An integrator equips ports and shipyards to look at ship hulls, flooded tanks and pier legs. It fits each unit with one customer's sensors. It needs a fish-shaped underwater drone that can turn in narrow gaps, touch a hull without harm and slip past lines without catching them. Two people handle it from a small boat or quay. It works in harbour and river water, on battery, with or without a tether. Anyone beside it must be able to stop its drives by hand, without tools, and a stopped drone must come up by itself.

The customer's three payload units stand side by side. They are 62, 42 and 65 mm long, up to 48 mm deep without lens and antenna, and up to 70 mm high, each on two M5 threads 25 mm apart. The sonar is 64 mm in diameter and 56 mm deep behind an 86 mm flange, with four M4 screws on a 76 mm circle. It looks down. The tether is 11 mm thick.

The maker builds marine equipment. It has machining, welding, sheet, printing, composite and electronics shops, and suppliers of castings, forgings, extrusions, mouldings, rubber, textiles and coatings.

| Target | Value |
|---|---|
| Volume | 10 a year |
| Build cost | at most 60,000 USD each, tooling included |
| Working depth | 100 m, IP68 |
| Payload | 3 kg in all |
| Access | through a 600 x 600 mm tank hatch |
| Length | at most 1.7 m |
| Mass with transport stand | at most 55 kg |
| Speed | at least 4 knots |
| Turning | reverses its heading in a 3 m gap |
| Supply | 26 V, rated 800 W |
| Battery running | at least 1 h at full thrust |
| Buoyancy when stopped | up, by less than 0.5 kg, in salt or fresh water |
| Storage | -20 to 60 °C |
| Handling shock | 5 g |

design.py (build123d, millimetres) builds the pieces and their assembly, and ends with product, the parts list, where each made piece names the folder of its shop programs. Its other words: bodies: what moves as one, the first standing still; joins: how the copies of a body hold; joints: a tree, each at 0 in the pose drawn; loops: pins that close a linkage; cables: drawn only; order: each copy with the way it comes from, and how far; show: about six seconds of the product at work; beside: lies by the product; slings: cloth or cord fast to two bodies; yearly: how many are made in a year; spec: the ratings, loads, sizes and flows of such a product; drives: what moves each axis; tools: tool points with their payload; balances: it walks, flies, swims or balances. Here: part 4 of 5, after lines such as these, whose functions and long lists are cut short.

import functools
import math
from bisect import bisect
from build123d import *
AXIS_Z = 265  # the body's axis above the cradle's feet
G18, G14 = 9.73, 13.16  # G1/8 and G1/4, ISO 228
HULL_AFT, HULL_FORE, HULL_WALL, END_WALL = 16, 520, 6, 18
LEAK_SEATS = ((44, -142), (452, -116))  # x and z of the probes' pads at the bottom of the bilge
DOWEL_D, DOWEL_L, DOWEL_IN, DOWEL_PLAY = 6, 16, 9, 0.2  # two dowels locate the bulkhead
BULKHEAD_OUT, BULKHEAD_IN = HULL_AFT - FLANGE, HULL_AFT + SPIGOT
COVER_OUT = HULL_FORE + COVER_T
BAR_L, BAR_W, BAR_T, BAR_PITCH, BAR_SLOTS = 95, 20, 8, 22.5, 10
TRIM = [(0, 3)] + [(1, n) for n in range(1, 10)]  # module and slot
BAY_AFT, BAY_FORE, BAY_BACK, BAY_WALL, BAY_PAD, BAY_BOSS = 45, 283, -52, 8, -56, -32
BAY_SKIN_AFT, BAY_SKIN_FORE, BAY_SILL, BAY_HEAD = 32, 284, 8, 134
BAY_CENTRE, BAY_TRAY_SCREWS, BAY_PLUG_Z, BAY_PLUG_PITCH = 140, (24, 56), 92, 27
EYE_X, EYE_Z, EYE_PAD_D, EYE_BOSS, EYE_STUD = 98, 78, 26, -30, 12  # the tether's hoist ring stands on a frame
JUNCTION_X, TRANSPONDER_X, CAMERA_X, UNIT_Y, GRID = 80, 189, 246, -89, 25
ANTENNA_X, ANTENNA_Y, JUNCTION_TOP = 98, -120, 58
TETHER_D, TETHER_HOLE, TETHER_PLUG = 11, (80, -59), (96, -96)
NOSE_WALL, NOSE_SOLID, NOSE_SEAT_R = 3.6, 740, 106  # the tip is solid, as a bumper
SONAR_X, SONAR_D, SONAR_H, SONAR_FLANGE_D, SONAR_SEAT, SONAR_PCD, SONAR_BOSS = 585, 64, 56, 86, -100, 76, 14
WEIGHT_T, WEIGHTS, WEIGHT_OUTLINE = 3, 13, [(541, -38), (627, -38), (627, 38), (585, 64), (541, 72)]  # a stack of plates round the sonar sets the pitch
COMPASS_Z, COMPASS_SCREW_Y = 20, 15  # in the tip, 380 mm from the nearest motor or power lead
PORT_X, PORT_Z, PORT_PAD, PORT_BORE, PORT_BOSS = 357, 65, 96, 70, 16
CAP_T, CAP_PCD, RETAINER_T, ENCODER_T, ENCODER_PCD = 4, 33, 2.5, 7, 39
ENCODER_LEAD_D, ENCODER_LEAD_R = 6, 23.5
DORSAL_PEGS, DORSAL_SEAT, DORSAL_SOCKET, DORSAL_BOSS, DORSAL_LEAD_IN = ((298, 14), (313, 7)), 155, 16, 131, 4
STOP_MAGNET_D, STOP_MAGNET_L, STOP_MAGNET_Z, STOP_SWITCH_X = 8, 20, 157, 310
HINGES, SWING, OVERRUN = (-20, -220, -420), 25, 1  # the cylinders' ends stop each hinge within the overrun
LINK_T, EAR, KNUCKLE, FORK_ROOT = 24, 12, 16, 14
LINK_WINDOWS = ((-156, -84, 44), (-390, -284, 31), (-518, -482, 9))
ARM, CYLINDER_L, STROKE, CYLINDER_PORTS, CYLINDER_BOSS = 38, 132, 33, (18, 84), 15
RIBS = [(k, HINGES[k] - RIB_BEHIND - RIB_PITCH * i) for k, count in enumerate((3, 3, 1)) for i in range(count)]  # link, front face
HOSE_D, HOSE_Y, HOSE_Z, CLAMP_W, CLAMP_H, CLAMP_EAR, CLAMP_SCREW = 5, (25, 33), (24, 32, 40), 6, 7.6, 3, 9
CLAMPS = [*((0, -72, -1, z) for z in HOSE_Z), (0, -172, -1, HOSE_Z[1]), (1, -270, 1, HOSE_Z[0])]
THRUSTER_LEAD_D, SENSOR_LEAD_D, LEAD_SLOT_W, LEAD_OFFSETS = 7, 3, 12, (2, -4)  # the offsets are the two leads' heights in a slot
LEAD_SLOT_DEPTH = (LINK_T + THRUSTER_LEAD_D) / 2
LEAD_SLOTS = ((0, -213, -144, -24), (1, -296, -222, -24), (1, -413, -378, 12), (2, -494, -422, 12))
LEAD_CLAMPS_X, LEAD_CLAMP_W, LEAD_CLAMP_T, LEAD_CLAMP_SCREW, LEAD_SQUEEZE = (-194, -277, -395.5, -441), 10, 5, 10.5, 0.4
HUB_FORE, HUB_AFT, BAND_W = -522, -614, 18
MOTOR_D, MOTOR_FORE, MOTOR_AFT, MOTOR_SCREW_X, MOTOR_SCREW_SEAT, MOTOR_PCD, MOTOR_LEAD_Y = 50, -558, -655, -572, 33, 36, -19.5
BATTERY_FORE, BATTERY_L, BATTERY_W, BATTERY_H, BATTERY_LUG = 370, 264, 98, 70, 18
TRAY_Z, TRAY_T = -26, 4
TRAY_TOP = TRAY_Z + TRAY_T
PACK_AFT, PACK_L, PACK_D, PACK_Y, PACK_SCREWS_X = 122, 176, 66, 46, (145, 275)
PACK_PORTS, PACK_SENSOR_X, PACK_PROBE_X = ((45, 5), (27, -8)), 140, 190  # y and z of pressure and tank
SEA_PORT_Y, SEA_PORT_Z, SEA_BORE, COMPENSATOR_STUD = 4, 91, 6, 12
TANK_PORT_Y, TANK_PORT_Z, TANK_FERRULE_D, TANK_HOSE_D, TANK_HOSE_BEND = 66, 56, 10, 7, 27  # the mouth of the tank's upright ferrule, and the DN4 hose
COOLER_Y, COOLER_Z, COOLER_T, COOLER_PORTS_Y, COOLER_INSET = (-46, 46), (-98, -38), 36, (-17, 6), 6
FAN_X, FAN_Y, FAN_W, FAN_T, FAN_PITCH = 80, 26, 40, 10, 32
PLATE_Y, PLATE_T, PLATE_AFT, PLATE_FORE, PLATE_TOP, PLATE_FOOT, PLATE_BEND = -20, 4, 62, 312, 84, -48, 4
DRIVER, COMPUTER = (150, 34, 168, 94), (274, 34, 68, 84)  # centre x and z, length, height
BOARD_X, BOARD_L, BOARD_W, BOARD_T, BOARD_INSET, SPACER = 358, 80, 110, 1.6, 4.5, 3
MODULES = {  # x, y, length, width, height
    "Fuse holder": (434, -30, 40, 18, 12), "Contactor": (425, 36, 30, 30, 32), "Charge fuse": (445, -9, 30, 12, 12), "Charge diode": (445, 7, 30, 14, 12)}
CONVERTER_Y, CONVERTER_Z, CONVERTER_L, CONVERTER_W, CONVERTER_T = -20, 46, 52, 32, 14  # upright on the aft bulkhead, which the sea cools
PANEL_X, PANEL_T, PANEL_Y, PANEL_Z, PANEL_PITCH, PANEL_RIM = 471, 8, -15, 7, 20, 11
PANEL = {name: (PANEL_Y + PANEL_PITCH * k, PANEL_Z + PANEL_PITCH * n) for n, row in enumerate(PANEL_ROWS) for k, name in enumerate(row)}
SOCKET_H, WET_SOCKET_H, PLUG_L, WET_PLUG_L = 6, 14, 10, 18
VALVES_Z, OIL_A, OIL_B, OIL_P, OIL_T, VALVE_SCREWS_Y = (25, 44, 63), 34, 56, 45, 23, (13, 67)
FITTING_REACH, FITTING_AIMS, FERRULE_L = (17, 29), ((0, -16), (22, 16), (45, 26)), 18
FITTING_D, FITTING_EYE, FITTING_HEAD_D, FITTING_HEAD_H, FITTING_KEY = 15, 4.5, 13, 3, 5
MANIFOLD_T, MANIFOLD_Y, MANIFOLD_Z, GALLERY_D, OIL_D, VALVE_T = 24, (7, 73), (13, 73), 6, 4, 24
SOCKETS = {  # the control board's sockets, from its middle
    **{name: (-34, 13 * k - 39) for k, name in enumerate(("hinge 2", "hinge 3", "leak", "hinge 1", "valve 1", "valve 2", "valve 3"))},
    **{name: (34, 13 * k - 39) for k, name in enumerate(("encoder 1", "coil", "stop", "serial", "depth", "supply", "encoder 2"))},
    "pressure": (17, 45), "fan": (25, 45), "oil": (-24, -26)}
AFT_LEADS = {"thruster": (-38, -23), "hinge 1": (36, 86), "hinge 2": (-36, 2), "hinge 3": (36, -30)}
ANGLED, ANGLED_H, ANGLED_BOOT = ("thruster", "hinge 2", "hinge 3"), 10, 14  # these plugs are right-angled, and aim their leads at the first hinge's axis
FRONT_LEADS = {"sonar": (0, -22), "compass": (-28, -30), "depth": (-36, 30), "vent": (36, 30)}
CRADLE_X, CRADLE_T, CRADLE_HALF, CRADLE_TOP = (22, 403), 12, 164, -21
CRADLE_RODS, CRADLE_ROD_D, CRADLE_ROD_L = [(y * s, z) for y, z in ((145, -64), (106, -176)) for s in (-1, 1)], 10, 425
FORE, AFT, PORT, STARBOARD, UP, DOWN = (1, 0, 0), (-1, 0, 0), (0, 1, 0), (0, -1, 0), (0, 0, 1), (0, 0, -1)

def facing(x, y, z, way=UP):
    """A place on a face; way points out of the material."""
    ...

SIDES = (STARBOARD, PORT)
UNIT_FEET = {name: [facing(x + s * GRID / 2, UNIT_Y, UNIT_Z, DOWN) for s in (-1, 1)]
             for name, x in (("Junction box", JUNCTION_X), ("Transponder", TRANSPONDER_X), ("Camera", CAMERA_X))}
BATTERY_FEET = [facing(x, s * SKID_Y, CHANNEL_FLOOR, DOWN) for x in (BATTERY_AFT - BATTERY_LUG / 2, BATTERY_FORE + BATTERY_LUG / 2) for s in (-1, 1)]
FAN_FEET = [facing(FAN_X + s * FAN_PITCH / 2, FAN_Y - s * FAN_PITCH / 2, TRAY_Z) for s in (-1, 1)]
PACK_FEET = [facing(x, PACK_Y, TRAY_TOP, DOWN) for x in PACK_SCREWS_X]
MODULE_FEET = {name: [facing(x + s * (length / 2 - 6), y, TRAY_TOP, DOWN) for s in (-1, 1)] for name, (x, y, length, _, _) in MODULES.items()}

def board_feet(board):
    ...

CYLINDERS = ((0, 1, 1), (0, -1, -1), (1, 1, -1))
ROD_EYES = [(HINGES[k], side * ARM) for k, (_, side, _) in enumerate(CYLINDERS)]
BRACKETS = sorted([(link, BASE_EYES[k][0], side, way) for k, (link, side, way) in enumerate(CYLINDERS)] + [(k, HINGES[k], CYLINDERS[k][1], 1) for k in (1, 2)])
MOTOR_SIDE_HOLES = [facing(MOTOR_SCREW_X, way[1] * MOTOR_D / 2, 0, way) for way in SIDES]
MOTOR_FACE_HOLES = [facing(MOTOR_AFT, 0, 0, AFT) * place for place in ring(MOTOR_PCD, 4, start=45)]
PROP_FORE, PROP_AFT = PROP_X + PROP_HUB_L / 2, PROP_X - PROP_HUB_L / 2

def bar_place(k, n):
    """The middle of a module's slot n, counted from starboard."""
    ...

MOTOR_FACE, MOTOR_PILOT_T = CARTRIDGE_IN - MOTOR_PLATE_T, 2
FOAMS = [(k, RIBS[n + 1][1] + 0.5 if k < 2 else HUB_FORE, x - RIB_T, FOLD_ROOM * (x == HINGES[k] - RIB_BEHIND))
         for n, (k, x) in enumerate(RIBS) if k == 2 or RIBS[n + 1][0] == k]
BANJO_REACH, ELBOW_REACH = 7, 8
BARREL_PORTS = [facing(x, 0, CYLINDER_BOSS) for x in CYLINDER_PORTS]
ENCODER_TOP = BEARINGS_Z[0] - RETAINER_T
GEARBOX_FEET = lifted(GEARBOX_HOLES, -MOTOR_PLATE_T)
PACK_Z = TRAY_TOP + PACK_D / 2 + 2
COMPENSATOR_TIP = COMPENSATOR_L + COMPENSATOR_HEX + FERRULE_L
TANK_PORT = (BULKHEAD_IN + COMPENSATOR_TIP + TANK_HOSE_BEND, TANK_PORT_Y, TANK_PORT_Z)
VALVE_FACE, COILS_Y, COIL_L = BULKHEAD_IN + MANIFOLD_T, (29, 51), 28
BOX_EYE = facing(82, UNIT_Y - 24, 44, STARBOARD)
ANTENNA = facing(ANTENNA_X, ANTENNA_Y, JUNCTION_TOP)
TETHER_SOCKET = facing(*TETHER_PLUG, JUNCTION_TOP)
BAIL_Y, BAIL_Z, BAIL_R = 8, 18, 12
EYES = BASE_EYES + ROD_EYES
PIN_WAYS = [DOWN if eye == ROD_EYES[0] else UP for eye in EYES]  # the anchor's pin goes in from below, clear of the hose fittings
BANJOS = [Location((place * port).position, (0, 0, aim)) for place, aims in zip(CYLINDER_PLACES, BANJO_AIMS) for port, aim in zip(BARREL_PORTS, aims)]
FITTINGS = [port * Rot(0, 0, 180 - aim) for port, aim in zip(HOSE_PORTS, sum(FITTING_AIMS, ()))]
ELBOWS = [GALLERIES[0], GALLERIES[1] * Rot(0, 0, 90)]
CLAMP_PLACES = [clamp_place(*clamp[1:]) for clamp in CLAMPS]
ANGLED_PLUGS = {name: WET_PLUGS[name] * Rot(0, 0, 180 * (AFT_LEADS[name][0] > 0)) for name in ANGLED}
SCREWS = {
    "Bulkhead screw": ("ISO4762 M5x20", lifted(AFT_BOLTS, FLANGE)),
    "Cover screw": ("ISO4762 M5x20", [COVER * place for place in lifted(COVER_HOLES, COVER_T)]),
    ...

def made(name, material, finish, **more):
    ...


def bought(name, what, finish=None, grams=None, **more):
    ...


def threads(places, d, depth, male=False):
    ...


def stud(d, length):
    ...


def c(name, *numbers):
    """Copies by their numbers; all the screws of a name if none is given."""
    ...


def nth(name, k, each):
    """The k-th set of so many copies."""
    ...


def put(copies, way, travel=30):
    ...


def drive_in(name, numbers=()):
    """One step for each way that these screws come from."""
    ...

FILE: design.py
def back(way):
    return [-v for v in way]


def world(x, y, z):
    return [x, y, z + AXIS_Z]


ALU, STEEL, ORANGE, TAN = "aluminium 6061-T6", "stainless steel 316", "#f2690d fabric", "#d9a566 foam"
BLACK, SILVER = "#1c1d21 plastic", "aluminium"
LINKS, LINK_BODIES = ("Front link", "Middle link", "Aft link"), ("forebody", "link 1", "link 2", "link 3")
SLEEVES = ("Waist sleeve", "Front sleeve", "Middle sleeve", "Aft sleeve")
RIB_NAMES, FOAM_NAMES = [("Upper rib A", "Lower rib A"), *((f"Rib {n}",) for n in "BCDEFG")], [*((f"Starboard foam {n}", f"Port foam {n}") for n in "ABCD"), ("Foam E",)]
COLLAR_NAMES = [(f"{n} starboard collar", f"{n} port collar") for n in ("Front", "Middle")]
BALLASTS, FINS = ("Aft", "Middle", "Fore"), ("Starboard fin", "Port fin")
CYLINDER = f"hydraulic cylinder 20/10 x {STROKE}, double acting, stainless, 10 MPa, with bronze-bushed eyes and M6 ports"
GEAR_MOTOR = "servo gear motor 24 V 30 W, flat brushless with driver and 150:1 planetary gearbox, 42 mm, with 8 mm hexagon shaft"
ENCODER = "absolute magnetic ring encoder, 12 mm bore, 5 V"
THRUSTER = "brushless thruster motor with built-in driver, oil filled, 24 V 400 W in, 3500 rpm, 50 mm aluminium can, 300 m"
EYE_LINKS = [link + 1 for link, _, _ in CYLINDERS] + [0, 2, 3]  # the body that carries each clevis pin

PIECES = {
    **made("Hull", "aluminium A356", "#e0ae1e paint"),
    **made("Aft bulkhead", ALU, "grey anodised aluminium"),
    **made("Front cover", ALU, "grey anodised aluminium"),
    **made("Nose", "ASA", "#e0ae1e plastic"),
    **{k: v for n in BALLASTS for k, v in made(f"{n} ballast shell", "PA12", "#c99a1a plastic").items()},
    **made("Trim bar", STEEL, "stainless steel"),
    **made("Nose weight", STEEL, "stainless steel"),
    **made("Dorsal fin", "PA12", "white plastic"),
    **made("Payload shelf", "aluminium 5052-H32", "#1c1d21 paint"),
    **made("Bay surround", "foam", TAN),
    **made("Bay cover", "PA12", "#f2c014 paint", inside="#d9a566 plastic"),
    **made("Battery channel", "aluminium 5052-H32", SILVER),
    **{k: v for n in ("Equipment tray", "Plug panel", "Chassis ring", "Skid") for k, v in made(n, "acetal (POM)", "white plastic").items()},
    **made("Clear plate", "acrylic", "clear"),
    **made("Control board", "FR4", "green plastic"),
    **made("Manifold", ALU, SILVER),
    **made("Cartridge housing", ALU, SILVER),
    **made("Seal cap", ALU, SILVER),
    **made("Bearing retainer", "stainless steel 316", "stainless steel"),
    **made("Motor plate", ALU, SILVER),
    **made("Fin shaft", STEEL, "stainless steel"),
    **{k: v for n in FINS for k, v in made(n, "PA12", "#3a3138 plastic").items()},
    **{k: v for n in ("Yoke", "Anchor clevis", "Cylinder bracket", *LINKS) for k, v in made(n, ALU, "grey anodised aluminium").items()},
    **made("Hose clamp", "PA12", BLACK),
    **made("Lead clamp", "PA12", BLACK),
    **made("Hinge bush", "acetal (POM)", "white plastic"),
    **made("Hinge pin", STEEL, "stainless steel"),
    **made("Clevis pin", STEEL, "stainless steel"),
    **{k: v for n in sum(RIB_NAMES, ()) for k, v in made(n, "ABS", "#e8e4d8 plastic").items()},
    **{k: v for n in sum(FOAM_NAMES + COLLAR_NAMES, ("Nose float",)) for k, v in made(n, "foam", "#d9b98a foam").items()},
    **made("Fin hub", "PA12", "#8a6a3c plastic"),
    **made("Tail blade", "PA12", "#2b2a2b plastic"),
    **made("Duct", "PA12", "#141a26 plastic"),
    **made("Duct stator", "PA12", BLACK),
    **made("Propeller", "PA12", BLACK),
    **{k: v for n in ("Head skin", "Port skin", "Belly skin", "Back skin", "Bay flap", *SLEEVES) for k, v in made(n, "fabric", ORANGE).items()},
    **made("Aft cradle plate", "PP", "#2c2b2d plastic"),
    **made("Fore cradle plate", "PP", "#2c2b2d plastic"),

    **{name: {"bought": size, "finish": "stainless steel"} for name, (size, _) in SCREWS.items()},
    **bought("Tray nut", "ISO4032 M4", "stainless steel"),
    **bought("Sonar nut", "ISO4032 M4", "stainless steel"),
    **bought("Rib shim", "shim washers DIN 988 4 x 8, A4, to 0.8 mm", "stainless steel"),
    **bought("Skin snap", "sew-on press stud 9 mm, A4", "stainless steel"),
    **bought("Plate nut", "ISO4032 M3", "stainless steel"),
    **bought("Propeller nut", "lock nut DIN 985 M6, A4", "stainless steel", threads=threads([Pos(0, 0, 6)], 6, 6)),
    **bought("Propeller washer", "ISO7089 M6", "stainless steel"),
    **bought("Cradle nut", "ISO4032 M10", "stainless steel"),
    **bought("Cradle washer", "ISO7089 M10", "stainless steel"),
    **bought("Cradle rod", f"ROD M{CRADLE_ROD_D}x{CRADLE_ROD_L}", "stainless steel"),
    **bought("Surround washer", "washer DIN 440 M5, A4", "stainless steel"),
    **bought("Surround spacer", "spacer tube 5.3 x 8 x 48, A4", "stainless steel"),
    **bought("Board spacer", "nylon spacer 3.2 x 6 x 3", "white plastic", material="PA6"),
    **bought("Board nut", "ISO4032 M3", "stainless steel"),
    **bought("Bulkhead dowel", f"ISO2338 {DOWEL_D}x{DOWEL_L}", "stainless steel"),
    **bought("Drive pin", "ISO2338 3x18", "stainless steel"),
    **bought("Clevis clip", "DIN6799 6", "stainless steel"),
    **bought("Hinge magnet", "MAGNET 6x3"),  # magnetised across; both magnets are sealed in by their epoxy
    **bought("Stop magnet", f"MAGNET {STOP_MAGNET_D}x{STOP_MAGNET_L}"),
    **bought("Aft O-ring", "O-ring 228 x 3.53 NBR, AS568-270", "black rubber", material="rubber NBR"),
    **bought("Front O-ring", "ORING 164.7x3.53", material="rubber NBR"),
    **bought("Port O-ring", "ORING 66x2.5", material="rubber NBR"),
    **bought("Oil O-ring", "ORING 5x1.5", material="rubber NBR"),
    **bought("Dorsal O-ring", "ORING 11.5x1.5", material="rubber NBR"),
    **bought("Lead sleeve", "silicone cable grommet 3.2 x 6.2 x 5", "black rubber", material="silicone"),
    **bought("Shaft seal", "rotary shaft seal 12 x 22 x 5 NBR, 1.5 MPa", "black rubber", material="rubber NBR"),
    **bought("Bearing inner ring", "BEARING 6001"),
    **bought("Bearing outer ring", "BEARING 6001"),
    **bought("Hem band", "hook-and-loop cinch strap, 18 mm", "black fabric", material="fabric"),
    **bought("Strap", "tie-down strap 25 mm with cam buckle", "#f89a12 fabric", material="fabric"),
    **bought("Strap buckle", "tie-down strap 25 mm with cam buckle", "#2a2b30 paint", 60),
    **bought("Anode", "zinc anode 44 x 22 x 8", "zinc", 52, material="zinc"),
    **bought("Link anode", "zinc button anode 20 x 8", "zinc", 16, material="zinc"),
    **bought("Fore ballast fill", "tin-bismuth alloy, 770 g, poured", "tin", 770),
    **bought("Wet socket", "keyed wet-mate bulkhead socket M10 with O-ring and pigtail, 8 pins, 30 A, 300 m", "stainless steel", 20,
             threads=stud(10, 10) + threads([Pos(0, 0, WET_SOCKET_H)], 10, 7)),
    **bought("Wet plug", "keyed wet-mate cable plug with locking sleeve, 8 pins, 30 A, 300 m", "black rubber", 10, threads=stud(10, 6)),
    **bought("Angled wet plug", "keyed right-angle wet-mate cable plug with locking sleeve and moulded boot, 8 pins, 30 A, 300 m", "black rubber", 12, threads=stud(10, 6)),
    **bought("Panel socket", "keyed panel socket M12 with pigtail, 12 pins, 5 A", BLACK, 5, threads=stud(12, PANEL_T) + threads([Pos(0, 0, SOCKET_H)], 10, 7)),
    **bought("Panel plug", "keyed cable plug with locking sleeve, 12 pins, 5 A", BLACK, 4, threads=stud(10, 6)),
    **bought("Depth sensor", "depth and temperature sensor M10 with O-ring, 3 MPa, 5 V", "stainless steel", 18, threads=stud(10, 12)),
    **bought("Vent plug", "pressure relief and vacuum test plug M10 with O-ring", "stainless steel", 16, threads=stud(10, 10)),
    **bought("Bay connector", "wet-mate bulkhead connector M12 with O-ring, 12 pins, with its plug", "black rubber", 30, threads=stud(12, 14)),
    **bought("Main switch", "sealed rotary switch M10 with O-ring, 5 A, 300 m", BLACK, 18, threads=stud(10, 14)),
    **bought("Tether plug", "right-angle wet-mate tether connector M10, 8 pins", "black rubber", 30, threads=stud(10, 10)),
    **bought("Antenna", "sealed radio whip antenna 2.4 GHz, M10", BLACK, 40, threads=stud(10, 10)),

    **bought("Tether eye", "swivel hoist ring M8, A4, 300 kg in any direction", "stainless steel", threads=stud(8, EYE_STUD)),
    **bought("Box eye", "eye bolt M5, A4", "stainless steel", threads=stud(5, 10)),
    **bought("Junction box", "potted tether modem and payload junction box 24 V 5 W", BLACK, 300,
             threads=threads(UNIT_FEET["Junction box"], 5, 10) + threads([BOX_EYE], 5, 12) + threads([ANTENNA, TETHER_SOCKET], 10, 12)),
    **bought("Transponder", "acoustic positioning transponder 24 V 3 W, 300 m", BLACK, 200, threads=threads(UNIT_FEET["Transponder"], 5, 10)),
    **bought("Camera", "underwater camera 24 V 4 W, 300 m", BLACK, 400, threads=threads(UNIT_FEET["Camera"], 5, 10)),
    **bought("Camera port", "underwater camera 24 V 4 W, 300 m", "#8d9096 paint", 25),
    **bought("Sonar", "imaging sonar 24 V 10 W, 300 m", BLACK, 480),
    **bought("Stop switch", "potted reed switch, 100 V 0.5 A, normally open, closes at 1 mT", BLACK, 3),
    **bought("Leak probe", "leak probe for sensing cable, 5 V", BLACK, 2),
    **bought("Compass", "potted three-axis compass, 5 V, 300 m", BLACK, 12),
    **bought("Hinge sensor", "potted magnetic angle sensor, 5 V, 300 m", BLACK, 12),
    **bought("Battery", "lithium-ion battery 25.9 V 31 Ah, 7S9P, in a case with tapped lugs, with thermistor and a protection board with charge and switch inputs", "#2a55a8 plastic", 3700, threads=threads(BATTERY_FEET, 5, 10)),
    **bought("Fuse holder", "fuse holder with 50 A main fuse and 5 A branch fuse", BLACK, 30, threads=threads(MODULE_FEET["Fuse holder"], 3, 10)),
    **bought("Contactor", "sealed contactor 70 A, coil 24 V 2 W", BLACK, 60, threads=threads(MODULE_FEET["Contactor"], 3, 10)),
    **bought("Charge fuse", "fuse holder with 5 A charge fuse, 58 V DC, breaks 1000 A", BLACK, 10, threads=threads(MODULE_FEET["Charge fuse"], 3, 10)),
    **bought("Charge diode", "ideal blocking diode module, 60 V 10 A, 10 milliohm", BLACK, 10, threads=threads(MODULE_FEET["Charge diode"], 3, 10)),
    **bought("Converter", "DC-DC converter 18-36 V to 24 V, 100 W, 90 % efficient, with aluminium base plate", SILVER, 60),
    **bought("Motor board", "motor control board, 2 x 40 A at 12-40 V, with fused servo outputs", "#1f8a4c plastic", 200, threads=threads(board_feet(DRIVER), 3, 6)),
    **bought("Computer", "board computer stack with inertial unit, 24 V 8 W", "#17734a plastic", 90, threads=threads(board_feet(COMPUTER), 3, 6)),
    **bought("Power pack", "hydraulic power pack 24 V 300 W, variable speed, 2.3 l/min at 6 MPa, with oil-cooled motor and sealed tank, both for 3 MPa, compensator port, relief valve to tank, pressure sensor, oil temperature probe and thermal switch 70 C", "#30343c paint", 2400,
             threads=threads(PACK_FEET, 5, 10)),
    **bought("Compensator", "spring-loaded piston pressure compensator, 40 ml, 0.03 to 0.07 MPa over the sea, hard-anodised aluminium housing for 3 MPa, with screened G1/4 sea port, O-ring and ferrule for DN4 hose",
             "grey anodised aluminium", 130, threads=stud(G14, COMPENSATOR_STUD)),
    **bought("Valve", "4/3 proportional valve, 1.5 l/min, closed centre, tank port for 3 MPa, with shock valves, 0.1 MPa make-up checks and port seals, 24 V 6 W", "#4a4e57 paint", 200),
    **bought("Oil cooler", "oil cooling block 92 x 60 x 36, aluminium, finned inside, 25 W/K at 2 l/min, 3 MPa, with hose ferrules", SILVER, 370),
    **bought("Fan", "fan 40 x 10, 24 V 1.5 W, with M3 inserts", BLACK, 14, threads=threads(FAN_FEET, 3, FAN_T)),
    **{k: v for n, reach in zip(("Elbow", "Hose fitting", "Long hose fitting"), (ELBOW_REACH, *FITTING_REACH))
       for k, v in bought(n, f"banjo elbow G1/8, {reach} high, with O-rings, ferrule for DN2 hose and a hollow bolt with {FITTING_KEY} mm hexagon socket", "stainless steel", threads=stud(G18, 7)).items()},
    **bought("Banjo", "banjo fitting M6 with seals and ferrule for DN2 hose", "stainless steel", threads=stud(6, 4)),
    **bought("Cylinder barrel", CYLINDER, "stainless steel", 210, threads=threads(BARREL_PORTS, 6, 4.5)),
    **bought("Cylinder rod", CYLINDER, "chrome", 85),
    **bought("Gear motor", GEAR_MOTOR, "#33363c paint", 420, threads=threads(GEARBOX_FEET, 3, 7)),
    **bought("Gear motor output", GEAR_MOTOR, "steel", 10),
    **bought("Encoder", ENCODER, "#1f8a4c plastic", 18),
    **bought("Encoder ring", ENCODER, "steel", 7),
    **bought("Thruster motor", THRUSTER, "#1c1d21 paint", 750, threads=threads(MOTOR_SIDE_HOLES, 4, 10) + threads(MOTOR_FACE_HOLES, 3, 8)),
    **bought("Thruster shaft", THRUSTER, "stainless steel", 24, threads=threads([facing(PROP_AFT - 9, 0, 0, AFT)], 6, 11, True)),
}


def on_link(k):
    """The copies that swing with one tail link."""
    ribs = [n for n, (link, _) in enumerate(RIBS) if link == k]
    brackets = [n for n, bracket in enumerate(BRACKETS) if bracket[0] == k]
    eyes = [n + 1 for n, body in enumerate(EYE_LINKS) if body == k + 1]
    copies = c(LINKS[k]) + c(SLEEVES[k + 1]) + nth("Hinge pin", k, 2) + nth("Pin set screw", k, 2) + c("Hinge magnet", k + 1) + c("Clevis pin", *eyes) + c("Clevis clip", *eyes)
    copies += [copy for n in ribs for copy in [f"{name}-1" for name in RIB_NAMES[n]] + nth("Rib screw", n, 2) + c("Rib shim", n + 1)]
    copies += [f"{name}-1" for names, foam in zip(FOAM_NAMES, FOAMS) if foam[0] == k for name in names] + c("Link anode", k + 1) + c("Link anode screw", k + 1)
    copies += [copy for n in brackets for copy in c("Cylinder bracket", n + 1) + nth("Bracket screw", n, 2) + c("Clevis set screw", n + 1)]
    copies += [f"{name}-{n + 1}" for n, clamp in enumerate(CLAMPS) if clamp[0] == k for name in ("Hose clamp", "Clamp screw")]
    copies += [f"{name}-{n + 1}" for n, slot in enumerate(LEAD_SLOTS) if slot[0] == k for name in ("Lead clamp", "Lead clamp screw")]
    if k < 2:
        return copies + [f"{name}-1" for name in COLLAR_NAMES[k]] + nth("Hinge bush", k + 1, 2) + c("Hinge sensor", k + 2) + nth("Sensor screw", k + 1, 2)
    return copies + c("Tail blade", 1, 2) + [copy for name in ("Fin hub", "Hub screw", "Blade screw", "Thruster motor", "Thruster screw", "Duct stator", "Stator screw",
                                                               "Duct", "Duct screw", "Hem band") for copy in c(name)]


def on_fin(k):
    return c(FINS[k]) + nth("Bearing inner ring", k, 2) + [f"{name}-{k + 1}" for name in ("Fin shaft", "Fin screw", "Encoder ring", "Gear motor output")]


def cartridge_steps(k):
    out, n = SIDES[k], k + 1
    inward = back(out)

    def set_of(name, each):
        return drive_in(name, range(k * each + 1, n * each + 1))

    return [
        {"group": f"spindle {n}", "steps": [
            {"put": c("Fin shaft", n)},
            put(c("Bearing inner ring", 2 * k + 1) + c("Bearing outer ring", 2 * k + 1), inward),
            put(c("Bearing inner ring", 2 * n) + c("Bearing outer ring", 2 * n), out, 70)]},
        {"group": f"servo {n}", "steps": [
            {"put": c("Motor plate", n)}, put(c("Lead sleeve", n), inward, 10), put(c("Gear motor", n) + c("Gear motor output", n), inward), *set_of("Gearbox screw", 4)]},
        {"group": f"cartridge {n}", "steps": [
            {"put": c("Cartridge housing", n)}, put([f"@spindle {n}"], inward, 100), put(c("Bearing retainer", n), inward),
            put(c("Encoder", n) + c("Encoder ring", n), inward), *set_of("Encoder screw", 3),
            put([f"@servo {n}"], inward), *set_of("Motor plate screw", 4),
            put(c("Shaft seal", 2 * k + 1), out, 60), put(c("Shaft seal", 2 * n), out, 60), put(c("Seal cap", n), out, 50), *set_of("Cap screw", 4),
            put(c("Port O-ring", n), inward, 90)]}]


def bush_steps(k):
    return [{"put": c("Hinge bush", 2 * k + n), "path": [[0, 0, way * (EAR + 1)], [0, 40, 0]]} for n, way in ((1, -1), (2, 1))]


def pin_steps(n):
    fork = [(x, side * ARM) for _, x, side, _ in BRACKETS] + ROD_EYES[:1]
    return [put(c("Clevis pin", n + 1), PIN_WAYS[n], 36), put(c("Clevis clip", n + 1), (0, math.copysign(1, EYES[n][1]), 0), 14),
            *drive_in("Clevis set screw", [fork.index(EYES[n]) + 1])]


def link_steps(k):
    """A link with its brackets, cylinders, hose clamps, ribs and anode."""
    steps = [{"put": c(LINKS[k])}, *(bush_steps(k + 1) if k < 2 else [])]
    for n, (link, _, side, _) in enumerate(BRACKETS):
        if link == k:
            steps += [put(c("Cylinder bracket", n + 1), (0, side, 0)), *drive_in("Bracket screw", (2 * n + 1, 2 * n + 2))]
    for n, (link, side, _) in enumerate(CYLINDERS):
        if link == k:
            steps += [put(c("Cylinder barrel", n + 1) + c("Cylinder rod", n + 1), (0, side, 0)), *pin_steps(n), put(nth("Banjo", n, 2), UP, 8)]
    for n, (link, _, side, _) in enumerate(CLAMPS):
        if link == k:
            steps += [put(c("Hose clamp", n + 1), (0, side, 0)), *drive_in("Clamp screw", [n + 1])]
    for n in reversed([n for n, (link, _) in enumerate(RIBS) if link == k]):
        steps += [*(put(c(name), FORE if k < 2 else AFT, 230) for name in RIB_NAMES[n]), put(c("Rib shim", n + 1), STARBOARD), *drive_in("Rib screw", (2 * n + 1, 2 * n + 2))]
    steps += [put(c("Link anode", k + 1), STARBOARD, 12), *drive_in("Link anode screw", [k + 1])]
    return {"group": LINKS[k], "steps": steps + [put(c("Foam E"), AFT, 110)] * (k == 2)}


def ballast_steps(k):
    bars = [put(c("Trim bar", i + 1), [round(v, 4) for v in Plane(bar_place(*bar)).x_dir], BAR_L + 5) for i, bar in enumerate(TRIM) if bar[0] == k]
    return {"group": f"{BALLASTS[k]} ballast", "steps": [{"put": c(f"{BALLASTS[k]} ballast shell")}, *(bars if k < 2 else [{"put": c("Fore ballast fill"), "in_place": "poured"}])]}


def panel_plugs(of_cover):
    return [f"Panel plug-{n}" for n, name in enumerate(PANEL, 1) if (name in FRONT_LEADS) == of_cover]


def hinge_steps(k):
    return [put([f"@{LINKS[k]}"], AFT, 60), put(c("Hinge pin", 2 * k + 1), UP), put(c("Hinge pin", 2 * k + 2), DOWN), *drive_in("Pin set screw", (2 * k + 1, 2 * k + 2)),
            put(c("Hinge magnet", k + 1), UP, 10), put(c("Hinge sensor", k + 1), UP), *drive_in("Sensor screw", (2 * k + 1, 2 * k + 2)), *pin_steps(3 + k)]


ORDER = [
    *cartridge_steps(0), *cartridge_steps(1),
    {"group": "boards", "steps": [{"put": c("Clear plate")}, put(c("Motor board") + c("Computer"), PORT), *drive_in("Stack screw")]},
    {"group": "tray", "steps": [
        {"put": c("Equipment tray")}, *drive_in("Board screw"), put(nth("Board spacer", 0, 4), UP), put(c("Control board"), UP), put(nth("Board nut", 0, 4), UP),
        put([f"{name}-1" for name in MODULES], UP), *drive_in("Module screw"), put(c("Power pack"), UP), *drive_in("Pack screw"),
        put(["@boards"], UP), *drive_in("Plate screw"), put(c("Plate nut", 1, 2, 3), UP, 8), put(c("Fan"), DOWN), *drive_in("Fan screw"),
        put(c("Plug panel"), UP), *drive_in("Panel screw"), put(nth("Panel socket", 0, len(PANEL)), FORE)]},
    {"group": "chassis", "steps": [
        {"put": c("Battery channel")}, put(["@tray"], UP), *drive_in("Tray screw"), put(c("Tray nut", 1, 2, 3, 4), DOWN, 8),
        put(c("Battery"), FORE, 440), put(c("Skid", 1, 2), DOWN), *drive_in("Battery screw")]},
    {"group": "manifold", "steps": [{"put": c("Manifold")}, put(c("Elbow", 1, 2), DOWN), put(nth("Oil O-ring", 0, 6), AFT, 10)]},
    {"group": "yoke", "steps": [{"put": c("Yoke")}, *bush_steps(0)]},
    {"group": "stern", "steps": [
        {"put": c("Aft bulkhead")}, put(c("Aft O-ring"), FORE), put(nth("Wet socket", 0, 4), AFT),
        put(c("Anode", 1, 2), AFT), *drive_in("Anode screw"), put(["@yoke"], AFT), *drive_in("Yoke screw"), put(c("Anchor clevis"), AFT), *drive_in("Anchor screw"),
        *(put(c(name, 1, 2, 3), AFT) for name in ("Hose fitting", "Long hose fitting")),
        put(["@manifold"], FORE), put(c("Valve", 1, 2, 3), FORE), *drive_in("Valve screw"), put(c("Oil cooler"), FORE), *drive_in("Cooler screw"),
        put(c("Converter"), FORE), *drive_in("Converter screw"), put(c("Compensator"), FORE),
        put(["@chassis"], FORE, 100), *drive_in("Channel screw")]},
    {"group": "bow", "steps": [{"put": c("Front cover")}, put(c("Front O-ring"), AFT), put(c("Wet socket", 5, 6) + c("Depth sensor") + c("Vent plug"), FORE)]},
    {"group": "nose", "steps": [
        {"put": c("Nose")}, put(c("Compass"), AFT, 240), *drive_in("Compass screw"), *({"put": c("Nose weight", n + 1), "path": [[0, 0, 30], [-120, 0, 0]]} for n in range(WEIGHTS)),
        put(c("Sonar"), DOWN, 80), *drive_in("Sonar screw"), put(nth("Sonar nut", 0, 4), UP, 12), put(c("Nose float"), AFT, 210)]},
    {"group": "junction", "steps": [{"put": c("Junction box")}, put(c("Box eye"), STARBOARD), put(c("Tether plug"), UP)]},
    {"group": "payload", "steps": [
        {"put": c("Payload shelf")}, put(["@junction"], UP), put(c("Transponder"), UP), put(c("Camera") + c("Camera port"), UP), *drive_in("Unit screw"),
        *drive_in("Bay cover screw")]},
    *(ballast_steps(k) for k in range(3)),
    {"group": "stop key", "steps": [{"put": c("Dorsal fin")}, put(c("Stop magnet"), DOWN, 45), put(c("Dorsal O-ring"), DOWN)]},
    *(link_steps(k) for k in range(3)),
    {"group": "thruster", "steps": [{"put": c("Fin hub")}, put(c("Thruster motor") + c("Thruster shaft"), AFT, 70), *drive_in("Thruster screw")]},
    {"group": "vehicle", "steps": [
        {"put": c("Hull")}, {"put": c("Stop switch"), "path": [[0, 0, -60], [-320, 0, 0]]}, put(c("Bay connector") + c("Main switch") + c("Tether eye"), STARBOARD, 110),
        *({"put": c("Leak probe", n), "path": [[0, 0, 80], [x, 0, 0]]} for n, x in ((1, -60), (2, 100))),
        *(put([f"@cartridge {k + 1}"], SIDES[k], 130) for k in range(2)), *drive_in("Port screw"),
        put(c("Bulkhead dowel", 1, 2), AFT), put(["@stern"], AFT, 530), *drive_in("Bulkhead screw"),
        put(panel_plugs(False), FORE, 60), put(c("Chassis ring"), FORE), put(panel_plugs(True), FORE, 60),
        put(["@bow"], FORE), *drive_in("Cover screw"), put(c("Wet plug", 2, 3), FORE), put(["@nose"], FORE, 60), *drive_in("Nose screw"),
        *(put([f"@{n} ballast"], DOWN, 90) for n in BALLASTS), *drive_in("Ballast screw"),
        put(["@payload"], STARBOARD, 110), *drive_in("Shelf screw"), put(c("Bay surround"), STARBOARD, 110),
        put(c("Surround spacer"), STARBOARD, 60), put(c("Surround washer"), STARBOARD), *drive_in("Surround screw"), put(c("Antenna"), UP),
        *(step for k in range(3) for step in hinge_steps(k)), put(["@thruster"], AFT, 50), *drive_in("Hub screw"),
        put(c("Wet plug", 1) + c("Angled wet plug", 1, 2, 3), AFT, 8), put(nth("Lead clamp", 0, len(LEAD_SLOTS)), STARBOARD, 16), *drive_in("Lead clamp screw"),
        # hoses and leads are connected, filled and tested here, while the tail is bare
        *(put(c(name), way, 140) for names in FOAM_NAMES[:4] + COLLAR_NAMES for name, way in zip(names, SIDES)),
        *(put(c(name), AFT, 750) for name in SLEEVES), {"put": c("Hem band"), "in_place": "wound"},
        put(c("Duct stator"), AFT, 80), *drive_in("Stator screw"), put(c("Drive pin"), STARBOARD, 20), put(c("Propeller"), AFT, 50),
        put(c("Propeller washer"), AFT, 12), put(c("Propeller nut"), AFT, 12),
        put(c("Duct"), AFT, 70), *drive_in("Duct screw"), put(c("Tail blade", 1), UP), put(c("Tail blade", 2), DOWN), *drive_in("Blade screw"),
        {"put": c("Head skin"), "along": "Hull-1"}, put(c("Port skin"), PORT, 140), put(c("Belly skin"), STARBOARD, 140), put(c("Back skin"), UP), put(c("Bay flap"), STARBOARD),
        put(c("Skin snap"), STARBOARD, 8),
        *(put(c(FINS[k]), SIDES[k], 40) for k in range(2)), *drive_in("Fin screw"), put(["@stop key"], UP)]},
    {"put": c("Cradle rod", 1, 2, 3, 4)},
    *(step for inner, outer, plate, way in ((1, 0, "Aft cradle plate", AFT), (2, 3, "Fore cradle plate", FORE)) for step in (
        put(nth("Cradle nut", inner, 4), way, 45), put(nth("Cradle washer", inner, 4), way, 45), put(c(plate), way, 45),
        put(nth("Cradle washer", outer, 4), way), put(nth("Cradle nut", outer, 4), way))),
    put(["@vehicle"], UP, 200), {"put": c("Strap"), "in_place": "wound"}, put(c("Strap buckle"), STARBOARD), put(c("Bay cover"), AFT, 300),
]


def cable(d, finish, leaves, *points, arrives):
    """Through (x, y, z) on the forebody, (x, y, z, body) or (x, y, z, body, heading); leaves and arrives are its headings at the two ends."""
    at = [Vector(p[:3]) for p in points]
    ways = [Vector(leaves), *(Vector(p[4]) if p[4:] else b - a for p, a, b in zip(points[1:], at, at[2:])), Vector(arrives)]
    return {"d": d, "finish": finish,
            "through": [[p[3] if p[3:] else "forebody", world(*(round(v, 2) for v in p[:3])), [round(v, 3) for v in way.normalized()]] for p, way in zip(points, ways)]}


def socket(name):
    return BOARD_X + SOCKETS[name][0], SOCKETS[name][1], TRAY_TOP + SPACER + BOARD_T + 3


def terminal(z):
    """On the motor board's terminal strip."""
    return DRIVER[0] + 76, PLATE_Y + 17.6, z


def plug(name, aside=0):
    """Where a lead enters its plug on the panel."""
    return PANEL_X + SOCKET_H + PLUG_L, PANEL[name][0] + aside, PANEL[name][1]


def tail(name, aside=0):
    """Where a panel socket's pigtail leaves it."""
    return PANEL_X - PANEL_T, PANEL[name][0] + aside, PANEL[name][1]


def wet(name):
    """Where a lead enters its wet-mate plug."""
    if name in ANGLED:
        return tuple((ANGLED_PLUGS[name] * Pos(ANGLED_BOOT, 0, ANGLED_H)).position)
    reach = WET_SOCKET_H + WET_PLUG_L
    return (BULKHEAD_OUT - reach, *AFT_LEADS[name]) if name in AFT_LEADS else (COVER_OUT + reach, *FRONT_LEADS[name])


def dry(name):
    """Where a wet-mate socket's pigtail leaves it."""
    return (BULKHEAD_OUT + 10, *AFT_LEADS[name]) if name in AFT_LEADS else (COVER_OUT - 10, *FRONT_LEADS[name])


def crossing(name, lean):
    """Where the lead of an angled plug crosses the first hinge's axis; it already leans aft."""
    y, z = AFT_LEADS[name]
    return HINGES[0], 0, z, "forebody", (-lean, -math.copysign(1, y), 0)


def slotted(n, lead, x):
    """Where the thruster's lead (0) or the sensor's (1) lies on the floor of slot n."""
    link, _, _, z = LEAD_SLOTS[n]
    return x, LEAD_SLOT_DEPTH - (LINK_T + (THRUSTER_LEAD_D, SENSOR_LEAD_D)[lead]) / 2, z + LEAD_OFFSETS[lead], LINK_BODIES[link + 1], AFT


def over_hinge(k, lead):
    """From a link's window through the clamp ahead of the second or third hinge, and across its axis to the clamp behind it."""
    ahead, behind = 2 * k - 2, 2 * k - 1
    return [slotted(ahead, lead, LINK_WINDOWS[k - 1][0] + 5), slotted(ahead, lead, LEAD_CLAMPS_X[ahead] - LEAD_CLAMP_W / 2),
            slotted(behind, lead, HINGES[k] - FORK_ROOT), slotted(behind, lead, LEAD_CLAMPS_X[behind] - LEAD_CLAMP_W)]


def on_module(name, along, aside=0):
    """A terminal on top of a module on the tray."""
    x, y, _, _, height = MODULES[name]
    return x + along, y + aside, TRAY_TOP + height


def converter(n):
    return BULKHEAD_IN + CONVERTER_T, CONVERTER_Y + 10, CONVERTER_Z + 8 * (n - 1.5)


def out_of(place):
    return tuple(Plane(place).x_dir)


def hose(n, *points):
    """From the bulkhead's fitting n, through the given points, to the banjo that it feeds."""
    banjo = HOSE_BANJOS[n]
    start, end = FITTINGS[n] * Pos(FERRULE_L, 0, FITTING_REACH[n % 2]), BANJOS[banjo] * Pos(FERRULE_L, 0, BANJO_REACH)
    return cable(HOSE_D, HOSE, out_of(start), tuple(start.position), *points, (*end.position, f"barrel {banjo // 2 + 1}"), arrives=back(out_of(end)))


def clamped(n, bore):
    x, y, z = (CLAMP_PLACES[n] * Pos(0, HOSE_Y[bore] - LINK_T / 2, 0)).position
    return x, y, z, LINK_BODIES[CLAMPS[n][0] + 1], AFT


def elbow(n):
    return tuple((ELBOWS[n] * Pos(FERRULE_L, 0, ELBOW_REACH)).position)


def cooler(n):
    return BULKHEAD_IN + MANIFOLD_T / 2, COOLER_PORTS_Y[n], COOLER_Z[1] + FERRULE_L


def pack(n):
    return PACK_AFT - FERRULE_L, *PACK_PORTS[n]


def coils(valve):
    return VALVE_FACE + VALVE_T + COIL_L, COILS_Y[0], VALVES_Z[valve]


def encoder(s):
    """Out of the encoder, and through the sleeve in the motor plate."""
    return [(PORT_X - ENCODER_LEAD_R + 1, s * (PORT_PAD + ENCODER_TOP - ENCODER_T), PORT_Z), (PORT_X - ENCODER_LEAD_R, s * (PORT_PAD + MOTOR_FACE), PORT_Z, "forebody", (0, -s, 0))]


def servo(s):
    return PORT_X + 22.5, s * (PORT_PAD + MOTOR_FACE - 47), PORT_Z


def length_of_wrap(first, last, d, finish):
    """The tether's end between two of its points."""
    whole = cable(d, finish, (-0.4, 0.1, 0.9), *WRAP, arrives=(0.55, -0.1, -0.8))
    return whole | {"through": whole["through"][first:last + 1]}


def twisted_cord(first, turns, r):
    """Wound loosely round the wrap, from one of its points to its end."""
    wrap, count = Edge.make_spline([Vector(p) for p in WRAP[first - 1:]]), 6 * turns
    spots = [(0.07 + 0.92 * k / count, k * math.pi / 3) for k in range(count + 1)]
    frames = [(Plane(wrap @ u, (wrap % u).cross(Vector(FORE)), wrap % u), turn) for u, turn in spots]
    return [tuple(round(v, 1) for v in frame.from_local_coords((r * math.cos(turn), r * math.sin(turn), 0))) for frame, turn in frames]


def coil_of_tether():
    """Three layers of five turns, lying between the cradle's plates."""
    turns = [(COIL_R - 12 * layer - 3 * math.sin(0.9 * k), 6 + 11.5 * (k / 6 if layer != 1 else 5 - k / 6), math.pi / 3 * (k - 1.5)) for layer in range(3) for k in range(30)]
    return [(round(sum(CRADLE_X) / 2 + r * math.cos(t), 1), round(r * math.sin(t), 1), round(z - AXIS_Z, 1)) for r, z, t in turns]


L1, L2, L3 = LINK_BODIES[1:]
COIL_R, WRAP_END, TAPE_END, TETHER_END, HOSE_BANJOS = 172, (-32, -193, -180), (-11, -196, -208), (89, -63, 128), (2, 3, 0, 1, 5, 4)
WRAP = [TETHER_END, (78, -60, 147), (65, -61, 159), (49, -66, 164), (31, -78, 159), (12, -97, 145), (-5, -116, 127), (-12, -125, 118), (-28, -146, 93),
        (-54, -177, 38), (-70, -191, -40), (-58, -192, -122), WRAP_END]
RED, DARK, GREY, HOSE, PALE = "#c0281e plastic", "black rubber", "#8c9096 plastic", "#22262b rubber", "#e9e6d2 plastic"

# Rails
#   charge   29.4 V, 4 A from the tether -> junction box -> bay connector -> panel -> blocking diode -> 5 A charge fuse, next to the battery -> its protection board.
#            The diode lets nothing flow back into a crushed whip or a flooded plug, and the fuse opens if the diode fails; 1 mm2 leads, red and black
#   battery  25.9 V, switched on at its protection board by the main switch in the bay, whose lead carries only a 1 mA signal;
#            50 A main fuse -> contactor (70 A) -> motor board; 6 mm2 leads, red and black
#   24 V     5 A branch fuse -> converter, 4 A -> computer 0.4 A, sonar 0.4 A, bay 0.5 A, control board with valves, fan and coil 1.1 A; stays on at a stop
#   5 V      the control board's regulator, 0.2 A -> its controller, both encoders, three hinge sensors, depth and pressure sensors, leak probes
# Drives
#   thruster, 16 A, 26 A peak        supply from motor board channel 1 (40 A) and a command to its built-in driver, 7 mm lead past the three hinges
#   pump, 12 A                       motor board channel 2 (40 A), 6 mm lead. Its pressure follows the load: it rises while a valve is over 80 % open or a hinge lags, up to 6 MPa,
#                                    and falls otherwise, to about 3 MPa in steady swimming. So the relief valve stays shut and a still tail takes no power
#   two fin servos, 2.5 A peak each  the motor board's fused servo outputs, 4 mm leads with supply and command
#   three valves, 2 x 0.25 A each    the control board's six pulse-width outputs, sockets valve 1 to 3; they meter the flow, and shut, they hold the tail
#   fan, 0.06 A                      the control board's socket fan
# Inputs
#   fin encoders, hinge sensors, depth sensor, pressure sensor, oil temperature probe, leak probes   the control board's sockets of those names
#   sonar, compass, and through the bay connector the tether modem, antenna, camera and transponder   the computer
#   the computer talks to the motor board and the control board by one serial lead each
# Plugs: the tail's and the nose's leads end in wet-mate plugs. Those of the hull, the fins and the front cover end on the plug panel.
#   With these pulled, the chassis slides out aft with the bulkhead, under the fin motors; the cartridges stay in.
# Oil: the compensator holds the tank 0.03 to 0.07 MPa over the sea at any depth, so the rod seals are pressed from inside and the sea's push on the rods cancels.
#   The pump's pressure counts from the tank's: the controller takes the depth sensor's reading off the pressure sensor's. Make-up checks feed a shut cylinder from the tank.
# Heat: the oil's way to the sea is the cooler (25 W/K), the pasted joint and the bulkhead (55 W/K), and the water behind it (35 W/K): 11 W/K in all.
#   Steady swimming, 2 l/min at 3 MPa, takes 130 W, of which 105 W stay in the oil: a rise of 10 K. Held at 6 MPa it takes 261 W and leaves 236 W: 21 K, or 46 C in water of 25 C.
#   From 55 C at the probe the controller slows the wave, and at 70 C the pack's own thermal switch stops its motor.
#   The converter loses 6.4 W through its base plate into the bulkhead (2 W/K). The fan carries the 39 W of boards and battery to the hull's wall (7 W/K).
# Stop: the dorsal fin's magnet holds the reed switch closed. It lies in series with the contactor's coil (sockets stop and coil),
#   and with the controller's own cut-out for a lost link, so pulling the fin cuts thruster, pump and servos.
#   A leak cuts nothing: it raises the alarm, and the vehicle drives up.
CABLES = [
    # tether: its wrapped end with two bands of tape and a twisted cord, the tape that ends the wrap, and the coil;
    # from its potted end, the taut aramid core to the hoist ring and the slack whip to the plug
    *(length_of_wrap(first, last, TETHER_D + 2, PALE) for first, last in ((0, 2), (3, 6), (7, 12))),
    *(length_of_wrap(first, first + 1, TETHER_D + 3, DARK) for first in (2, 6)),
    cable(3, "#cfe6a8 plastic", (-0.5, -0.2, -0.8), *twisted_cord(7, 4, TETHER_D / 2 + 3), arrives=(0.3, 0.3, -0.9)),
    cable(TETHER_D + 3, DARK, (0.55, -0.1, -0.8), WRAP_END, TAPE_END, arrives=(0.65, -0.1, -0.75)),
    cable(TETHER_D, "#cfe6a8 plastic", (0.65, -0.1, -0.75), TAPE_END, (30, -200, -239), (110, -200, -258), *coil_of_tether(), arrives=(1, -1, 0)),
    cable(4, "#d8c04a fabric", (0.4, -0.1, -0.9), TETHER_END, (EYE_X - 2, BAY_PAD - BAIL_Y, EYE_Z + BAIL_Z + BAIL_R + 3), arrives=(0.4, -0.1, -0.9)),
    cable(4, "#cfe6a8 plastic", (0.5, -0.5, -0.7), (TETHER_END[0] + 1, TETHER_END[1] - 4, TETHER_END[2] + 1), (106, -79, 109), (124, -88, 95), (125, -94, 79),
          (TETHER_PLUG[0] + 13, TETHER_PLUG[1], JUNCTION_TOP + 13), arrives=AFT),
    # the skin's two draw cords
    cable(2, ORANGE, (0.2, -0.3, -1), (56, -137, BAY_SILL), (62, -146, -26), (55, -153, -58), arrives=(-0.4, -0.2, -1)),
    cable(2, ORANGE, (0, -0.2, -1), (BAY_SKIN_AFT - 4, -136, BAY_SILL + 20), (29, -138, 10), (27, -138, -12), arrives=DOWN),
    # battery, fuse, contactor, motor board
    cable(5, RED, FORE, (BATTERY_FORE, -12, -56), (402, -11, -59), (418, -3, -41), (409, 7, -5), (402, 1, 32), (415, -32, 30), on_module("Fuse holder", -14), arrives=DOWN),
    cable(5, RED, UP, on_module("Fuse holder", 0), (433, -24, 11), (432, -7, 25), (432, 18, 29), on_module("Contactor", 7, -5), arrives=DOWN),
    cable(5, RED, AFT, (MODULES["Contactor"][0] - 15, 32, 4), (380, 33, 7), (325, 16, 30), (247, 22, 43), terminal(40), arrives=STARBOARD),
    cable(5, DARK, FORE, (BATTERY_FORE, 4, -56), (395, 5, -50), (408, 4, -30), (397, 2, -2), (372, 16, 24), (318, 18, 41), (259, 27, 54), terminal(48), arrives=STARBOARD),
    # on the chassis: the main switch's signal, and charging: battery, fuse, diode, panel, and the return
    cable(3, GREY, AFT, tail("switch"), (438, 1, 7), (423, -3, -5), (411, -5, -22), (393, -15, -40), (BATTERY_FORE, -20, -44), arrives=AFT),
    cable(2.5, RED, FORE, (BATTERY_FORE, -3, -68), (398, -4, -61), (414, -6, -42), (420, -8, -21), (MODULES["Charge fuse"][0] - 15, MODULES["Charge fuse"][1], TRAY_TOP + 7), arrives=FORE),
    cable(2.5, RED, UP, on_module("Charge fuse", 9, -4), (454, -1, 2), on_module("Charge diode", 9, 4), arrives=DOWN),
    cable(2.5, RED, UP, on_module("Charge diode", -2, 2), (444, 6, 6), (452, 7, 22), tail("bay", 3), arrives=FORE),
    cable(2.5, DARK, AFT, tail("bay", -3), (440, 1, 22), (420, 0, 4), (414, -1, -22), (396, -3, -42), (BATTERY_FORE, -3, -42), arrives=AFT),
    # the converter, fed from the branch fuse and the battery, and its leads to the control board and the computer
    cable(2.5, RED, UP, on_module("Fuse holder", 12), (436, -31, 8), (401, -27, 15), (352, -2, 10), (303, 12, -4), (208, 12, -7), (130, 5, 5), (71, -4, 28), converter(0), arrives=AFT),
    cable(2.5, DARK, FORE, (BATTERY_FORE, 12, -64), (404, 9, -58), (420, 6, -37), (416, 9, -7), (387, 19, 14), (307, 21, -6), (211, 12, -11), (133, 9, 2), (70, -3, 36), converter(1), arrives=AFT),
    cable(3, DARK, FORE, converter(2), (70, -2, 44), (130, 6, 10), (208, 12, 0), (305, 15, 2), (372, 22, 2), socket("supply"), arrives=DOWN),
    cable(3, DARK, FORE, converter(3), (71, -4, 52), (132, 5, 28), (197, 14, 32), (227, 26, 44), (246.5, 8, 22), arrives=STARBOARD),
    cable(3, GREY, UP, socket("serial"), (385, 2, 8), (350, 11, 21), (315, 22, 22), (301.5, 8, 22), arrives=STARBOARD),
    cable(3, GREY, PORT, (246.5, 8, 58), (234, 24, 68), (198, 21, 78), (155, 13, 76), (145, -1.4, 75), arrives=STARBOARD),
    # pump, pressure sensor, valves, fan and the contactor's coil
    cable(6, DARK, PORT, terminal(60), (229, 23, 65), (242, 40, 59), (248, PACK_Y, PACK_Z + PACK_D / 2 - 4), arrives=DOWN),
    cable(3, GREY, FORE, (PACK_SENSOR_X + 8, PACK_Y, 58), (200, 58, 54), (291, 58, 44), (360, 48, 16), socket("pressure"), arrives=DOWN),
    cable(2.5, GREY, FORE, (PACK_PROBE_X + 5, PACK_Y, PACK_Z + PACK_D / 2 + 8), (222, 61, 46), (267, 60, 55), (306, 40, 46), (328, 18, 15), (334, -19, 0), socket("oil"), arrives=DOWN),
    cable(3, GREY, FORE, coils(0), (110, 29, 29), (127, 29, 52), (199, 31, 48), (287, 25, 37), (313, 12, 17), socket("valve 1"), arrives=DOWN),
    cable(3, GREY, FORE, coils(1), (116, 32, 51), (140, 33, 58), (200, 35, 50), (290, 33, 47), (318, 28, 18), socket("valve 2"), arrives=DOWN),
    cable(3, GREY, FORE, coils(2), (142, 33, 64), (198, 45, 60), (251, 53, 50), (300, 45, 44), (319, 40, 15), socket("valve 3"), arrives=DOWN),
    cable(2, GREY, FORE, (FAN_X + FAN_W / 2, FAN_Y + 14, TRAY_Z - 2.5), (198, 34, -29), (378, 16, -29), (403, 7, -29), (408, 14, -11), (399, 27, -1), (387, 41, -1), socket("fan"),
          arrives=DOWN),
    cable(2.5, GREY, UP, socket("coil"), (394, -19, 2), (398, -6, 8), (398, 17, -5), (MODULES["Contactor"][0] - 15, 26, -12), arrives=FORE),
    # on the chassis: from the panel's sockets to the boards; they stay under the fin motors
    cable(4, DARK, AFT, tail("fin 1", 2), (414, 0, 42), (371, 5, 34), (319, 9, 50), (257, 19, 55), terminal(54), arrives=STARBOARD),
    cable(4, DARK, AFT, tail("fin 2", -2), (419, 38, 38), (354, 26, 30), (309, 31, 48), (256, 27, 75), terminal(68), arrives=STARBOARD),
    cable(3, GREY, AFT, tail("fin 1", -3), (424, -28, 26), (396, -37, 6), socket("encoder 1"), arrives=DOWN),
    cable(3, GREY, AFT, tail("fin 2", 3), (420, 46, 26), (397, 42, 10), socket("encoder 2"), arrives=DOWN),
    cable(2.5, GREY, AFT, tail("stop"), (436, 55, 15), (408, 28, 23), (396, -2, 10), socket("stop"), arrives=DOWN),
    cable(3, GREY, AFT, tail("depth"), (440, 43, 14), (402, 22, 12), socket("depth"), arrives=DOWN),
    cable(2, GREY, AFT, tail("leak"), (430, -14, 14), (380, -16, 20), (334, -14, 8), socket("leak"), arrives=DOWN),

    cable(4, DARK, AFT, (*tail("bay")[:2], PANEL["bay"][1] + 3), (419, 4, 36), (350, 15, 27), (314, 26, 49), (301.5, 8, 60), arrives=STARBOARD),
    cable(4, DARK, AFT, tail("sonar"), (420, 30, 31), (360, 32, 28), (315, 29, 38), (301.5, 8, 40), arrives=STARBOARD),
    cable(3, GREY, AFT, tail("compass"), (438, 22, 14), (361, 26, 21), (316, 23, 30), (301.5, 8, 30), arrives=STARBOARD),
    # on the chassis: from the bulkhead's sockets
    cable(THRUSTER_LEAD_D, DARK, FORE, dry("thruster"), (46, -31, -19), (72, 2, -12), (107, 7, -7), (197, -7, -15), (226, -7, -2), arrives=(0.6, 0, 0.8)),
    cable(3, DARK, FORE, dry("hinge 1"), (70, 34, 84), (200, 26, 83), (297, 27, 71), (321, 4, 31), socket("hinge 1"), arrives=DOWN),
    cable(3, DARK, FORE, dry("hinge 2"), (42, -27, 3), (63, -5, -6), (120, 4, -14), (288, 4, -18), (311, -7, -5), (319, -30, 2), socket("hinge 2"), arrives=DOWN),
    cable(3, DARK, FORE, dry("hinge 3"), (50, 33, -19), (76, 13, -15), (121, 9, -16), (290, 9, -18), (314, 2, -3), (321, -18, 4), socket("hinge 3"), arrives=DOWN),
    # in the hull, tied along its crown: bay connector, main switch and stop switch to their plugs
    cable(6, DARK, PORT, (BAY_CENTRE, BAY_PAD + 14, BAY_PLUG_Z), (148, -20, 94), (170, -9, 97), (301, -1, 107), (448, -26, 93), (503, -14, 63), (509, -2, 40), plug("bay"), arrives=AFT),
    cable(3, GREY, PORT, (BAY_CENTRE + BAY_PLUG_PITCH, BAY_PAD + 14, BAY_PLUG_Z), (171, -24, 96), (187, -15, 99), (300, -13, 102), (423, -11, 92), (481, -9, 67), (503, -3, 25),
          plug("switch"), arrives=AFT),
    cable(2.5, GREY, FORE, (STOP_SWITCH_X + 11, 0, DORSAL_BOSS - 3), (367, 7, 118), (421, 19, 94), (484, 54, 50), (500, 63, 21), plug("stop"), arrives=AFT),
    # each fin cartridge: servo and encoder to one plug
    cable(4, DARK, FORE, servo(-1), (429, -24, 65), (490, -18, 65), (506, -14, 45), plug("fin 1", 2), arrives=AFT),
    cable(4, DARK, FORE, servo(1), (430, 28, 64), (491, 33, 64), (506, 40, 44), plug("fin 2", -2), arrives=AFT),
    cable(3, GREY, PORT, *encoder(-1), (335, -52, 75), (351, -46, 90), (391, -44, 83), (488, -28, 57), (502, -22, 41), plug("fin 1", -2), arrives=AFT),
    cable(3, GREY, STARBOARD, *encoder(1), (337, 50, 78), (354, 45, 90), (391, 45, 84), (491, 52, 55), (501, 49, 39), plug("fin 2", 2), arrives=AFT),
    # the sensing cable lies along the keel between the two leak probes, and dips between the frames
    cable(2, "#2f7fd0 plastic", UP, (LEAK_SEATS[0][0], 0, LEAK_SEATS[0][1] + 4), (52, 0, -130), (76, 0, -130), (95, 0, -123), (126, 0, -132), (158, 0, -123), (190, 0, -132),
          (223, 0, -122), (256, 0, -130), (290, 0, -118), (322, 0, -124), (358, 0, -117), (388, 0, -126), (409, 1, -110), (422, 0, -95), (436, 0, -109),
          (LEAK_SEATS[1][0] - 7, 0, LEAK_SEATS[1][1] + 2), arrives=FORE),
    cable(2, GREY, FORE, (LEAK_SEATS[1][0] + 7, 0, LEAK_SEATS[1][1] + 2), (480, -8, -93), (495, -18, -56), (500, -16, -13), (495, -15, 2), plug("leak"), arrives=AFT),
    # the front cover's leads, with loops that let it be held aside while they are plugged in
    cable(3, GREY, AFT, (HULL_FORE, *FRONT_LEADS["depth"]), (506, -34, 19), (511, -24, -5), (513, 9, -9), (516, 31, 24), (517, 49, 25), (507, 56, 11), plug("depth"), arrives=AFT),
    cable(4, DARK, AFT, dry("sonar"), (505, -12, -21), (507, -44, -14), (500, -45, 13), (506, -16, 20), (509, 14, 21), plug("sonar"), arrives=AFT),
    cable(3, GREY, AFT, dry("compass"), (507, -18, -25), (503, 21, -27), (503, 48, -22), (503, 52, -4), (500, 33, 6), plug("compass"), arrives=AFT),
    # in the nose, with like loops
    cable(6, DARK, FORE, wet("sonar"), (592, 8, -22), (614, 36, -20), (596, 70, -16), (564, 55, -7), (568, 21, -5), (582, 4, -22), (SONAR_X, 0, SONAR_SEAT + SONAR_H), arrives=DOWN),
    cable(3, GREY, FORE, wet("compass"), (591, -44, -34), (626, -36, -34), (640, 20, -22), (660, 52, 4), (692, 33, 4), (709, 10, -5), (NOSE_SOLID - 12, 0, COMPASS_Z), arrives=FORE),
    # in the tail: the leads cross every hinge on its axis, so a swing bends them and never pulls; the clamps keep them there, and take any pull off plugs and motor
    cable(THRUSTER_LEAD_D, DARK, PORT, wet("thruster"), crossing("thruster", 0.3), (-62, 43, -19, L1), (-110, 22, -21, L1), *over_hinge(1, 0), (-325, 6, -8, L2),
          *over_hinge(2, 0), (-488, -15, 9, L3), (HUB_FORE, MOTOR_LEAD_Y, 0, L3, AFT), (MOTOR_FORE, MOTOR_LEAD_Y, 0, L3), arrives=AFT),
    cable(3, DARK, PORT, (-16, 11.5, 80), (-20, 21, 77), (-37, 27, 69), (-41, 36, 79), wet("hinge 1"), arrives=FORE),
    cable(SENSOR_LEAD_D, DARK, PORT, wet("hinge 2"), crossing("hinge 2", 0.3), (-34, 17, -1, L1), (-84, 18, 2, L1), (-122, 16, 13, L1), (-157, 18, 27, L1), (-191, 24, 48, L1), (-203, 22, 61, L1),
          (-208, 11.5, 66, L1), arrives=STARBOARD),
    cable(SENSOR_LEAD_D, DARK, STARBOARD, wet("hinge 3"), crossing("hinge 3", 0.3), (-42, -19, -26, L1), (-128, -5, -25, L1), *over_hinge(1, 1), (-301, 2, -25, L2), (-339, -17, -6, L2),
          (-383, -24, 21, L2), (-402, -27, 43, L2), (-410, -11.5, 53, L2), arrives=PORT),
    # payload bay
    cable(6, DARK, STARBOARD, (BAY_CENTRE, BAY_PAD - 26, BAY_PLUG_Z), (144, -102, 83), (143, -107, 64), (131, -98, 47), (111, -93, 44), arrives=AFT),
    cable(4, DARK, FORE, (111, -79, 22), (140, -84, 20), (TRANSPONDER_X - 18, UNIT_Y, 24), arrives=FORE),
    cable(4, DARK, FORE, (111, -71, 40), (160, -63, 40), (196, -64, 40), (CAMERA_X - 32, -73, 40), arrives=FORE),
    # oil, in DN2 hose of 20 mm least bend radius: pressure to the manifold, and the return through the cooler to the tank
    cable(HOSE_D, HOSE, FORE, elbow(0), pack(0), arrives=FORE),
    cable(HOSE_D, HOSE, STARBOARD, elbow(1), (36, -11, -2), cooler(0), arrives=DOWN),
    cable(HOSE_D, HOSE, UP, cooler(1), (44, 9, -1), (63, 16, 5), pack(1), arrives=FORE),
    # from the compensator to the tank, in DN4 hose of 25 mm least bend radius
    cable(TANK_HOSE_D, HOSE, FORE, (BULKHEAD_IN + COMPENSATOR_TIP, SEA_PORT_Y, SEA_PORT_Z), (TANK_PORT[0], SEA_PORT_Y + TANK_HOSE_BEND, SEA_PORT_Z, "forebody", PORT), TANK_PORT, arrives=DOWN),
    # two hoses from each valve, over the first hinge's axis and through the clamps to its cylinder
    hose(0, (-21, -5, 23), clamped(0, 1)),
    hose(1, (-22, 13, 30), (-36, -11, 26, L1), clamped(0, 0), (-123, -29, 23, L1)),
    hose(2, (-20, -1, 32), clamped(1, 1), (-98, -23, 32, L1), (-126, -3, 22, L1)),
    hose(3, (-23, 14, 36), (-37, -12, 36, L1), clamped(1, 0), (-97, -17, 35, L1), (-113, 3, 33, L1), (-109, 26, 26, L1)),
    hose(4, (-21, -8, 35), clamped(2, 1), clamped(3, 1), (-213, -5, 24, L1), clamped(4, 0), (-322, 14, 21, L2)),
    hose(5, (-22, 10, 42), (-37, -20, 43, L1), clamped(2, 0), clamped(3, 0), (-204, -9, 30, L1), clamped(4, 1)),
]

# Oil: from each elbow along its gallery to the farthest valve, and from each valve's two working ports out through the bulkhead.
DEPTH_M, TANK_BAR, PUMP_BAR = 100, 11, 60  # at full depth, the tank's pressure over the hull's air, and the pump's over the tank's
FLOWS = [{"of": "oil", "bar": TANK_BAR + PUMP_BAR, "bore": 2, "in": world(*start), "out": world(*end)} for start, end in (
    *(((BULKHEAD_IN + MANIFOLD_T / 2, y, MANIFOLD_Z[0] + 1), (VALVE_FACE - 1, y, VALVES_Z[-1])) for y in (OIL_P, OIL_T)),
    *(((VALVE_FACE - 1, y, z), (BULKHEAD_OUT - FITTING_REACH[0], y, z)) for z in VALVES_Z for y in (OIL_A, OIL_B)))]
